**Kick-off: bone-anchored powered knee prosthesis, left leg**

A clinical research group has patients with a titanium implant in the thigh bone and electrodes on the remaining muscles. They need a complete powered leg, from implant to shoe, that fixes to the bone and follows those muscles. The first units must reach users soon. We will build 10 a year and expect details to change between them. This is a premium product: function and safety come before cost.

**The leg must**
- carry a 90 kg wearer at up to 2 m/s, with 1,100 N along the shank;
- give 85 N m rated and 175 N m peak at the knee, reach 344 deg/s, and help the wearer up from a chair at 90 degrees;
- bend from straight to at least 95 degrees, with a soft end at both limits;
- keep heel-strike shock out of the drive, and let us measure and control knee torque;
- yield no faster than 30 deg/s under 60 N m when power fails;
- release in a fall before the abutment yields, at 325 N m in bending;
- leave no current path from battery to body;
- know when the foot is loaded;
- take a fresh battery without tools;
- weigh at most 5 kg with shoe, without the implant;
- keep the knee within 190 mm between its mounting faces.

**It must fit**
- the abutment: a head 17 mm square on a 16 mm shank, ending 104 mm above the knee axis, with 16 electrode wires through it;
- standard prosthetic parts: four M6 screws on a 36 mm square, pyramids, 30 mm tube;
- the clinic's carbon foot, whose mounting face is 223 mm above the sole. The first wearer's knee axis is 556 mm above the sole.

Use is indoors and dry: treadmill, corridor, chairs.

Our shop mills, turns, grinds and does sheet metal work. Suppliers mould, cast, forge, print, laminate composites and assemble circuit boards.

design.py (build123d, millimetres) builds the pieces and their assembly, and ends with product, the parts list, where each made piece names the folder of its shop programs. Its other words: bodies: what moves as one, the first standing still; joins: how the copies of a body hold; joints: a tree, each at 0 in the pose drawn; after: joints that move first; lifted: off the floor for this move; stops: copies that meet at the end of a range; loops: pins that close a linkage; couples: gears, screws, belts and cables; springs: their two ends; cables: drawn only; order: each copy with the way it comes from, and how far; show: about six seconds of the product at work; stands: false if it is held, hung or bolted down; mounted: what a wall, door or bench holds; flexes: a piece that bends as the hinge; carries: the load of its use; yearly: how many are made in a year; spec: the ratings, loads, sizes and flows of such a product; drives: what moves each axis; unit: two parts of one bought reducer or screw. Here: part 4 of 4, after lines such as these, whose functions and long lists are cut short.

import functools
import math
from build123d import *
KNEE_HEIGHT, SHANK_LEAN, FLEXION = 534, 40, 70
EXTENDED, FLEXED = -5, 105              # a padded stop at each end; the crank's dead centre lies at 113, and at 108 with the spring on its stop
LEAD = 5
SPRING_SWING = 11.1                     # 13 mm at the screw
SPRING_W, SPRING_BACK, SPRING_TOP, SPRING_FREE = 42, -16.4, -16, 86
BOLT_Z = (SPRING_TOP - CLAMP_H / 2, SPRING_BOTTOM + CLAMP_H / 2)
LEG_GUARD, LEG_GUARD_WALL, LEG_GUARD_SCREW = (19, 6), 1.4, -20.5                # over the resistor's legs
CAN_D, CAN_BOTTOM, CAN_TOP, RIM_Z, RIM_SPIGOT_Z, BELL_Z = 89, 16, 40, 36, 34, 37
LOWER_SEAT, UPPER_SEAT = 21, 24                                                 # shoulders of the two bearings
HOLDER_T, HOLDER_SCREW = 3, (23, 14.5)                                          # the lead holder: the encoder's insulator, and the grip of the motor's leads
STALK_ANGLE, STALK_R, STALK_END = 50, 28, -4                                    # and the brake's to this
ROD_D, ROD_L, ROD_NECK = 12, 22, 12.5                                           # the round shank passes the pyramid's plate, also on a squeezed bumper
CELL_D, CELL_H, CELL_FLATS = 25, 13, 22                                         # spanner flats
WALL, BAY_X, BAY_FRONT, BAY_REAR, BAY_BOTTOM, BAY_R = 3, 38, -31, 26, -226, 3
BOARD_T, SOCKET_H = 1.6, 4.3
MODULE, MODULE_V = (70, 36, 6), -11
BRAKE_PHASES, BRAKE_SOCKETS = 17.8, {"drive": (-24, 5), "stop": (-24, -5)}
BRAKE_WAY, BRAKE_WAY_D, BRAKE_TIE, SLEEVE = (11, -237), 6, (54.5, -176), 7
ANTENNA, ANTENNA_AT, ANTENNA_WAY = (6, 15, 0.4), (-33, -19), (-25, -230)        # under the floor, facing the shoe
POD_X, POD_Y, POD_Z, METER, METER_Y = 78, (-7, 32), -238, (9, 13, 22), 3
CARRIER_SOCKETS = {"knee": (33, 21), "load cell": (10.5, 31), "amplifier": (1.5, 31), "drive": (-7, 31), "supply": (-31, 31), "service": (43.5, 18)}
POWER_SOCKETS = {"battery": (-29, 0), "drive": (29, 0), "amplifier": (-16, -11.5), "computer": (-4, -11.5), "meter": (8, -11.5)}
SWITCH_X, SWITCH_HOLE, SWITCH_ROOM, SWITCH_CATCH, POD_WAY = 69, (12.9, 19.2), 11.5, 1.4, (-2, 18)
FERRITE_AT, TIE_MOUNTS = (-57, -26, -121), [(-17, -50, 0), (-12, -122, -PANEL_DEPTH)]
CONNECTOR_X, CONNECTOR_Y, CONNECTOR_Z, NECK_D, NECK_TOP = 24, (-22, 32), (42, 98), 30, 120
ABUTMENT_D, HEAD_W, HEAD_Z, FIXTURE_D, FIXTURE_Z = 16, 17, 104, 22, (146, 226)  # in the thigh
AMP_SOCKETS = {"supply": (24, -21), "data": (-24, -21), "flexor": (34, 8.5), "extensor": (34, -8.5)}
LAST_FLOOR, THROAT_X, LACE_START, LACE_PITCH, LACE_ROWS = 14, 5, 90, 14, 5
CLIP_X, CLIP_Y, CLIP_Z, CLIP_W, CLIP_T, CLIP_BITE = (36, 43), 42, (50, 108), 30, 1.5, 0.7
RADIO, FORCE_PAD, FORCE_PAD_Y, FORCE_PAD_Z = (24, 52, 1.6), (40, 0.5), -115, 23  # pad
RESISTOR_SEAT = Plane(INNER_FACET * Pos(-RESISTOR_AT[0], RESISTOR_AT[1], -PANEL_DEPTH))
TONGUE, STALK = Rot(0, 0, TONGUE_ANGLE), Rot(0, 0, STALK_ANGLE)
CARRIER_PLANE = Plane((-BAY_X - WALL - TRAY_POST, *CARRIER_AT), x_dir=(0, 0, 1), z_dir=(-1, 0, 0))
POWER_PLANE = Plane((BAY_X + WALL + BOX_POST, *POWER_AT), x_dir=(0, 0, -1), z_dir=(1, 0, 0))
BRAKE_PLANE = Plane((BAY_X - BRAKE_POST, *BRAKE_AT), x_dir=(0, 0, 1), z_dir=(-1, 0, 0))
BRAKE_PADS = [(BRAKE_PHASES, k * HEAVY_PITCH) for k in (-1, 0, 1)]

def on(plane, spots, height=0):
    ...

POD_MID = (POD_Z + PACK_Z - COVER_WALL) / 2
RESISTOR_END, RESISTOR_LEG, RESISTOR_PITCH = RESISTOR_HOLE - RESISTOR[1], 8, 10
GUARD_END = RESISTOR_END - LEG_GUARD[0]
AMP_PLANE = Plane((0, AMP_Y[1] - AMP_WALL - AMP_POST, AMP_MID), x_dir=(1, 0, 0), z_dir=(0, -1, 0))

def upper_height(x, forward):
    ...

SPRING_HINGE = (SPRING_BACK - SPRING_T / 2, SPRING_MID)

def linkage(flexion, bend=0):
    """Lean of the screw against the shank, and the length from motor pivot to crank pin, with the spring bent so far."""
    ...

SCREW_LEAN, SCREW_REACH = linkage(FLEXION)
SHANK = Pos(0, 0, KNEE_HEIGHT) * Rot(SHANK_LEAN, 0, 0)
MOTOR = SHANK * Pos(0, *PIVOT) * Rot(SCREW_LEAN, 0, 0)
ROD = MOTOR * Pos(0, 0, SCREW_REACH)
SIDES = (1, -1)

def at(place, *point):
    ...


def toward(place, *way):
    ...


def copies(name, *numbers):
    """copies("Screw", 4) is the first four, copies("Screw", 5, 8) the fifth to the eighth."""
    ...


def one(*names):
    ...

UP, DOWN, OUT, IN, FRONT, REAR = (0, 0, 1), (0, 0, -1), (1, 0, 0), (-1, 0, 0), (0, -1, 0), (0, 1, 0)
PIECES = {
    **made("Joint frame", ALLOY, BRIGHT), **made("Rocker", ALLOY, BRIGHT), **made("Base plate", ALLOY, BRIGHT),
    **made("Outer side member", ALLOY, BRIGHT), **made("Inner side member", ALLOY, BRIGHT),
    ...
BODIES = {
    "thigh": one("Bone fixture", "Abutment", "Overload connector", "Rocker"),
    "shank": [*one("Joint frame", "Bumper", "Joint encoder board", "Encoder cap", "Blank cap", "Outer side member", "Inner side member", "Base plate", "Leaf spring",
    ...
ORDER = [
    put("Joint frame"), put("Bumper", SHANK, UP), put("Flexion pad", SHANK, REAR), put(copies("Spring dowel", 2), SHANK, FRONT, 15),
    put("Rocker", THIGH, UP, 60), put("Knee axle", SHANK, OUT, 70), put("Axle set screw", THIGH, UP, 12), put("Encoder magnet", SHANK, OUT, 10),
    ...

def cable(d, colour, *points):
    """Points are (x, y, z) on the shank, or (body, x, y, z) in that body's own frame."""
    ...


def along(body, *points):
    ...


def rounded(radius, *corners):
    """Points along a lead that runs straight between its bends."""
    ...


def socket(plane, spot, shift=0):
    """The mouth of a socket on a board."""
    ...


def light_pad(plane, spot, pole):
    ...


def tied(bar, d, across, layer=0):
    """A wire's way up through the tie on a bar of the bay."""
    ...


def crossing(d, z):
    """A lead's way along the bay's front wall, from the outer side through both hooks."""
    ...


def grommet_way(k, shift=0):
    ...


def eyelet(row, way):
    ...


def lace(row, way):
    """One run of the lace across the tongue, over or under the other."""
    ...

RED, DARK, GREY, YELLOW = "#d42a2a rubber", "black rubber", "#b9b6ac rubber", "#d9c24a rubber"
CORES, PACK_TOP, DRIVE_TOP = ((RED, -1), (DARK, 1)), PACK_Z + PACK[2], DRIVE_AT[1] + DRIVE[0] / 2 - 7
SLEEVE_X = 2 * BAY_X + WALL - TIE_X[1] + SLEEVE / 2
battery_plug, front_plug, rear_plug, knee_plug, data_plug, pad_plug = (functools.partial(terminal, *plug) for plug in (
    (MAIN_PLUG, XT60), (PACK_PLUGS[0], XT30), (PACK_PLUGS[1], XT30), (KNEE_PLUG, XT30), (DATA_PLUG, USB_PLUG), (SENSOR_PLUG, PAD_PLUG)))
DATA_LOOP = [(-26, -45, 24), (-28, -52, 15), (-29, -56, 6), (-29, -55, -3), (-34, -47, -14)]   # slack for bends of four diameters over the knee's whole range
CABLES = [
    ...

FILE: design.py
    cable(SLEEVE, DARK, *along("motor", *[tuple(at(STALK, STALK_R + HOLDER_T + SLEEVE / 2, 0, z)) for z in (-2, -8)]), (24, 94, -165), (26.5, 86, -179),
          *[(SLEEVE_X, BRAKE_TIE[0] + v, BRAKE_TIE[1]) for v in (10, 3, -4)]),
    *[cable(3, DARK, (SLEEVE_X + 1 - k, BRAKE_TIE[0] - 4, BRAKE_TIE[1]), (25, pad.Y - 4, -179 - 1.5 * k), (23, pad.Y, -190), (26, pad.Y, pad.Z), tuple(pad))
      for k, pad in enumerate(on(BRAKE_PLANE, BRAKE_PADS, BOARD_T))],

    cable(2.2, GREY, (53, 9, -211), (56, 7, -217), (55.5, 8, -230), (49, 11.5, -238), (36, 12.3, -238), (28, 20, -240), (21.5, 39, -239), socket(BRAKE_PLANE, BRAKE_SOCKETS["drive"])),
    *[cable(1.2, colour, (SWITCH_X, 14.9, POD_MID + 2 * pole), (67, 10, POD_MID + 2 * pole), (60, 3 + pole, pole - 227), (52, 4, pole - 235), (46, 9, 0.7 * pole - 236.5),
            (37, 9.7, 0.7 * pole - 236.5), (28, 18, 0.7 * pole - 236), (23.5, 32, 0.7 * pole - 236), socket(BRAKE_PLANE, BRAKE_SOCKETS["stop"], 0.6 * pole))
      for colour, pole in CORES],
    *[cable(1.2, colour, (POD_X - METER[0], METER_Y, pole - 222), (62, 8 + pole, pole - 222), (57.5, 15, pole - 220), (55, 21, pole - 215), socket(POWER_PLANE, POWER_SOCKETS["meter"], -0.6 * pole))
      for colour, pole in CORES],
    # across the bay, hooked to its front wall: the resistor's lead, which parts inside the guard, then the bus and the computer's supply, which go on behind the carrier board
    cable(3, DARK, (53, 10, -191), (55.5, 5, -189), (55.8, -5, -186), (55.7, -16, -184.5), (50.5, -25.2, -183.4), *crossing(3, -183.3), (-38, -26.4, -182), (-43, -27, -174), (-43, -27.3, -160), (-43, -26, -148),
          (-41, -15, -137), *[tuple(p) for p in on(RESISTOR_SEAT, [(0, GUARD_END + v) for v in (-3, 0, 4)], LEG_GUARD[1] / 2)]),
    *[cable(2, colour, *[tuple(p) for p in on(RESISTOR_SEAT, [(0, GUARD_END + 4), (pole * 3.6, GUARD_END + 7.5), (pole * RESISTOR_PITCH / 2, RESISTOR_END - RESISTOR_LEG)], LEG_GUARD[1] / 2)])
      for colour, pole in CORES],
    *[cable(2.4, colour, *start, (54, -18, z - 1), (49.5, -25.5, z), *crossing(2.4, z), (-38, -25, z), (-42, -19, z - 0.5),
            *rounded(7.2, (-42.5, -14, z - 1), (-42.5, 35, end[2]), (-42.5, 57, end[2]), (-61, 57, end[2]), (-61, end[1], end[2]), end))
      for colour, z, start, end in (
          (GREY, -186.2, [(51, 5, DRIVE_TOP - 7), (51.5, 0, -191), (52.5, -10, -190)], socket(CARRIER_PLANE, CARRIER_SOCKETS["drive"])),
          (DARK, -188.8, [socket(POWER_PLANE, POWER_SOCKETS["computer"]), (55, 16, -200.5), (55.3, 0, -196)], socket(CARRIER_PLANE, CARRIER_SOCKETS["supply"])))],
    # sensors
    cable(2, DARK, (37.5, 0, -9.5), (37.5, 0, -14), (37.3, 0, -19), (36.5, 0, -24), (37.5, 1, -30), (41, 14, -44), (38, 23, -55), (30, 19, -59), (26, 4, -59), (15, -4, -58), (-15, -4, -58),
          (-26, 4, -59), (-30, 20, -59), (-43, 17, -62), (-49, -13, -70), (-56, -25, -93), *[(*FERRITE_AT[:2], FERRITE_AT[2] + rise) for rise in (15, 8, 0, -8, -15)], (-57, -17, -146),
          (-58, 6, -146), (-57, 26, -155), socket(CARRIER_PLANE, CARRIER_SOCKETS["knee"])),
    cable(2, DARK, *along("screw", (0, CELL_D / 2, -ROD_L - CELL_H / 2), (6, 18, -28), (24, 13, -27), (37, 12, -18), (40, 22, -14), (33, 25, -25), (10, 22, -30), (-24, 20, -30), (-42, 16, -30)),
          (-52, 44, -80), (-54, 42, -125),
          (-59, 42, -160), (-57, 42, -178), socket(CARRIER_PLANE, CARRIER_SOCKETS["load cell"])),
    cable(1.2, DARK, tuple(on(CARRIER_PLANE, [(-28, MODULE_V - 15)], BOARD_T + 3.8)[0]), (-51, -22, -224), (-49, -28, -228), (-44, -28, -230), (-41, *ANTENNA_WAY), (-37, *ANTENNA_WAY),
          (ANTENNA_AT[0], ANTENNA_AT[1] - ANTENNA[1] / 2 + 2, BAY_BOTTOM - 1)),
    # across the knee; below the keyed plug both cores are red, and begin in a black sleeve
    cable(9, DARK, knee_plug(-1), (45.5, 4, -30), (46.5, 5.5, -37)),
    *[cable(2.1, RED, light_pad(POWER_PLANE, POWER_SOCKETS["amplifier"], pole), (51, 18.5 + pole, 2 * pole - 185), *tied("amplifier", 2.1, pole), (50.5, 14.5 + 1.2 * pole, -149.5),
            (46, 23 + 1.2 * pole, -144), (53, 30 + 1.2 * pole, -135), (57, 30 + 1.2 * pole, -117), (50, 32 + 1.2 * pole, -97), (50, 39 + 1.2 * pole, -74), (49, 29 + pole, pole - 54), (47, 8 + pole, pole - 43),
            (45, 4 + 2.5 * pole, -31), knee_plug(-1, pole)) for _, pole in CORES],
    *[cable(2.1, colour, knee_plug(1, pole), (45 - pole, 9 + 1.5 * pole, 4), *along("thigh", (44 - 1.2 * pole, 7, 26), (42 - 1.2 * pole, -9, 36), (37 - pole, -24, 32 + pole),
            (28 - pole, -35, 31 + pole), *grommet_way(0, -1.1 * pole), light_pad(AMP_PLANE, AMP_SOCKETS["supply"], pole))) for colour, pole in CORES],
    cable(3, DARK, *along("thigh", socket(AMP_PLANE, AMP_SOCKETS["data"]), *grommet_way(1)[::-1], *DATA_LOOP), (-41, -29, 26), data_plug(0.8)),
    cable(6, DARK, *along("thigh", *DATA_LOOP[1:4])),   # its sleeve
    cable(3, DARK, data_plug(-0.8), (-46, -27, -17), (-46, -37, -28), (-46, -45, -54), (-46, -40, -88), (-46, -31, -113), (-47.5, -14, -135), (-53, 12, -139), (-64, 34, -155), (-63, 39, -185),
          socket(CARRIER_PLANE, CARRIER_SOCKETS["amplifier"])),
    # electrodes: amplifier to plugs, plugs to the connector's contact, and on through the implant, whose metal is the reference
    cable(2.4, DARK, *along("thigh", socket(AMP_PLANE, AMP_SOCKETS["flexor"]), (36, -38, 83), (43, -37, 85), (47, -30, 95), (44, -22, 106), (44, -15, 107))),
    cable(2.4, DARK, *along("thigh", socket(AMP_PLANE, AMP_SOCKETS["extensor"]), (33, -40, 69), (37, -38, 77), (44, -35, 79), (47, -22, 88), (44, -4, 94))),
    cable(2.4, DARK, *along("thigh", (44, 3, 107), (42, 17, 109), (28, 21, 110), (11, 16, 110))),
    cable(2.4, DARK, *along("thigh", (44, 14, 94), (43, 28, 89), (42, 35, 68), (42, 32, 43), (40, 16, 27), (35, 0, 33), (CONNECTOR_X, -2, 48))),
    cable(2.4, GREY, *along("thigh", (0, 0, HEAD_Z), (0, 0, FIXTURE_Z[1]))),
    # shoe
    *[cable(1, colour, *along("foot", (17, pole - 104, FORCE_PAD_Z + 0.7), (25, pole - 94, 27), (29, -80, 35 + 0.6 * pole), (29, -30, 52 + 0.6 * pole), (27, 20, 86 + 0.6 * pole),
            *[(x, CLIP_Y + 0.6 * pole, z) for x, z in ((27, 104), (25.5, 120), (24.8, 132), (24.6, 139), (26.5, 145))], pad_plug(-0.8, pole))) for colour, pole in CORES],
    *[cable(1, colour, *along("foot", pad_plug(0.8, pole), *[(x, CLIP_Y + 0.6 * pole, z) for x, z in ((49, 140), (47, 118), (45.3, CLIP_Z[0] + CLIP_T + RADIO[1]))])) for colour, pole in CORES],
    # the heel pad's leads are soldered to the forefoot pad's
    *[cable(1, colour, *along("foot", *[(x, CLIP_Y + 0.6 * pole, z) for x, z in ((17, 46), (23.5, 47.4), (27.3, 51), (28.3, 57), (28.5, 80), (28.3, 104), (25.5, 120))]))
      for colour, pole in CORES],
    *[lace(row, way) for row in range(LACE_ROWS) for way in SIDES],
    cable(3, DARK, *along("foot", eyelet(0, 1), (THROAT_X, -LACE_START - 1, upper_height(THROAT_X, LACE_START) + 4.5), eyelet(0, -1))),
    cable(3, DARK, *along("foot", eyelet(LACE_ROWS, -1), (-31, -42, 128), (-36, -72, 132), (-36, -90, 118), (-37, -78, 104), (-33, -50, 111), eyelet(LACE_ROWS - 1, -1))),
]

STRIDE = [(0, 0, 1), (18, -5, 0.5), (2, 0, 0.6), (100, 0, 1.3), (85, -7, 0.5), (0, 0, 1.2), (FLEXION, 0, 0.9)]
KNEE_AXIS, SCREW_AXIS = [1, 0, 0], toward(MOTOR, *UP)
product = {
    "name": "Bone-anchored powered knee prosthesis",
    "yearly": 10,
    "pieces": PIECES,
    "bodies": BODIES,
    "joins": [
        *[[a, b, "press"] for a, b in (
            ("Crank pin-1", "Rocker-1"), ("Needle bearing-1", "Rod end-1"), ("Rotor bearing inner-1", "Rotor hub-1"),
            *[(c, "Knee axle-1") for c in copies("Knee bearing inner", 2)], *[(c, "Joint frame-1") for c in copies("Knee bearing outer", 2)],
            *[(c, "Stator carrier-1") for c in copies("Rotor bearing outer", 2)], *[(c, "Moment arm-1") for c in copies("Pivot bush", 2)],
            *[(c, "Joint frame-1") for c in copies("Spring dowel", 2)], *[(c, "Moment arm-1") for c in copies("Spring dowel", 3, 4)],
            *[(c, "Load cell-1") for c in copies("Cross pin", 2)])],
        *[[*one(a, b), "glue"] for a, b in (
            ("Stator", "Stator carrier"), ("Magnet ring", "Rotor hub"), ("Encoder disc", "Preload nut"), ("Encoder magnet", "Knee axle"), ("Bumper", "Joint frame"),
            ("Flexion pad", "Joint frame"), ("Joint encoder board", "Encoder ring"), ("Encoder cap", "Encoder ring"), ("Voltmeter", "Drive cover"), ("Light pipe", "Amplifier lid"))],
        ["Blank cap-1", "Encoder ring-2", "glue"],
        *[[*one(a, b), "glue"] for a, b in (  # adhesive backing or double-sided tape, which peel off
            ("Thermal pad", "Computer"), ("Drive heat sink", "Servo drive"), ("Force pad", "Midsole"), ("Radio board", "Transmitter clip"),
            ("Antenna", "Bay"), ("Marker dot", "Leaf spring"))],
        *[[c, "Outer side member-1", "glue"] for c in copies("Tie mount", 2)],
        ["Force pad-2", "Midsole-1", "glue"],
        *[[c, "Amplifier housing-1", "glue"] for c in copies("Electrode plug", 2)],  # tape under the socket's half
        # strong threadlocker, and the cross pins take the motor's torque; the screws in metal take a medium one, which no join lists
        *[[*one(a, b), "glue"] for a, b in (("Rod end", "Load cell"), ("Load cell", "Ball screw"), ("Preload nut", "Rotor hub"))],
        ["Computer-1", "Carrier board-1", "solder"],  # the socket is soldered, and the module latches in it
        ["Stop switch-1", "Drive cover-1", "snap"],
        *[["Pylon-1", c, "clamp"] for c in copies("Tube clamp", 2)], ["Abutment-1", "Overload connector-1", "clamp"],
        ["Amplifier band-1", "Overload connector-1", "clamp"], ["Transmitter clip-1", "Shoe upper-1", "clamp"],
        *[["Battery strap-1", c, "tie"] for c in copies("Battery", 2)], *[[c, "Bay-1", "tie"] for c in copies("Cable tie", 4)],
        *[[c, "Lead holder-1", "tie"] for c in copies("Cable tie", 5, 6)],
    ],
    "joints": [
        {"name": "knee", "type": "hinge", "on": "thigh", "moves": "shank", "at": at(SHANK, 0, 0, 0), "axis": KNEE_AXIS, "range": [EXTENDED - FLEXION, FLEXED - FLEXION],
         "after": {"spring": 0}, "lifted": True},
        {"name": "spring", "type": "hinge", "on": "shank", "moves": "arm", "at": at(SHANK, 0, *SPRING_HINGE), "axis": KNEE_AXIS,
         "range": [-SPRING_SWING, SPRING_SWING], "flexes": "Leaf spring-1"},
        {"name": "motor pivot", "type": "hinge", "on": "arm", "moves": "motor", "at": at(MOTOR, 0, 0, 0), "axis": KNEE_AXIS},
        {"name": "stroke", "type": "slide", "on": "motor", "moves": "screw", "at": at(MOTOR, 0, 0, CAN_TOP), "axis": SCREW_AXIS,
         "range": [linkage(FLEXED, SPRING_SWING)[1] - SCREW_REACH, linkage(EXTENDED, -SPRING_SWING)[1] - SCREW_REACH]},
        {"name": "rotor", "type": "hinge", "on": "motor", "moves": "rotor", "at": at(MOTOR, 0, 0, UPPER_SEAT), "axis": SCREW_AXIS},
    ],
    "stops": [{"joint": "knee", "at": EXTENDED - FLEXION, "between": one("Rocker", "Bumper")}, {"joint": "knee", "at": FLEXED - FLEXION, "between": one("Rocker", "Flexion pad")},
              *[{"joint": "spring", "at": way * SPRING_SWING, "between": one("Moment arm", "Base plate")} for way in SIDES]],
    "loops": [{"between": ["screw", "thigh"], "at": at(ROD, 0, 0, 0), "axis": KNEE_AXIS}],
    "couples": [{"follows": "rotor", "drive": "stroke", "ratio": -360 / LEAD, "between": ["Ball nut-1", "Ball screw-1"], "unit": True}],
    # 4 N m and 3000 rpm through the walking ratio of 52; the ratio is 45 straight, 58 at 44 degrees, 50 at 70 and 33 at 90
    # extending, the peak is there from 12 to 77 degrees and 85 N m to 100; the drive's current limit follows the ratio and holds the knee to the peak,
    # under the connector's release. The brake board's short damps the knee but doesn't hold it
    "drives": [{"joint": "knee", "by": ["Stator-1", "Magnet ring-1"], "rated": 85, "peak": 175, "speed": 344, "brake": False}],
    "springs": [{"copy": "Leaf spring-1", "from": ["shank", at(SHANK, 0, SPRING_BACK, BOLT_Z[0])], "to": ["arm", at(SHANK, 0, SPRING_BACK, BOLT_Z[1])]}],
    "carries": [{"on": ["Foot pyramid-1"], "newtons": 1100, "way": toward(SHANK, *UP)}],  # a 90 kg walker; it comes up through shoe and foot
    "cables": CABLES,
    "order": ORDER,
    "show": [{"move": {"knee": flexion - FLEXION, "spring": bend}, "seconds": seconds} for flexion, bend, seconds in STRIDE],
    "stands": False,
    "mounted": ["Bone fixture-1"],
    "spec": {"grams": 4350,
             "volts": 22.2, "loads": [{"joint": "knee", "newton_metres": 175}]},
}
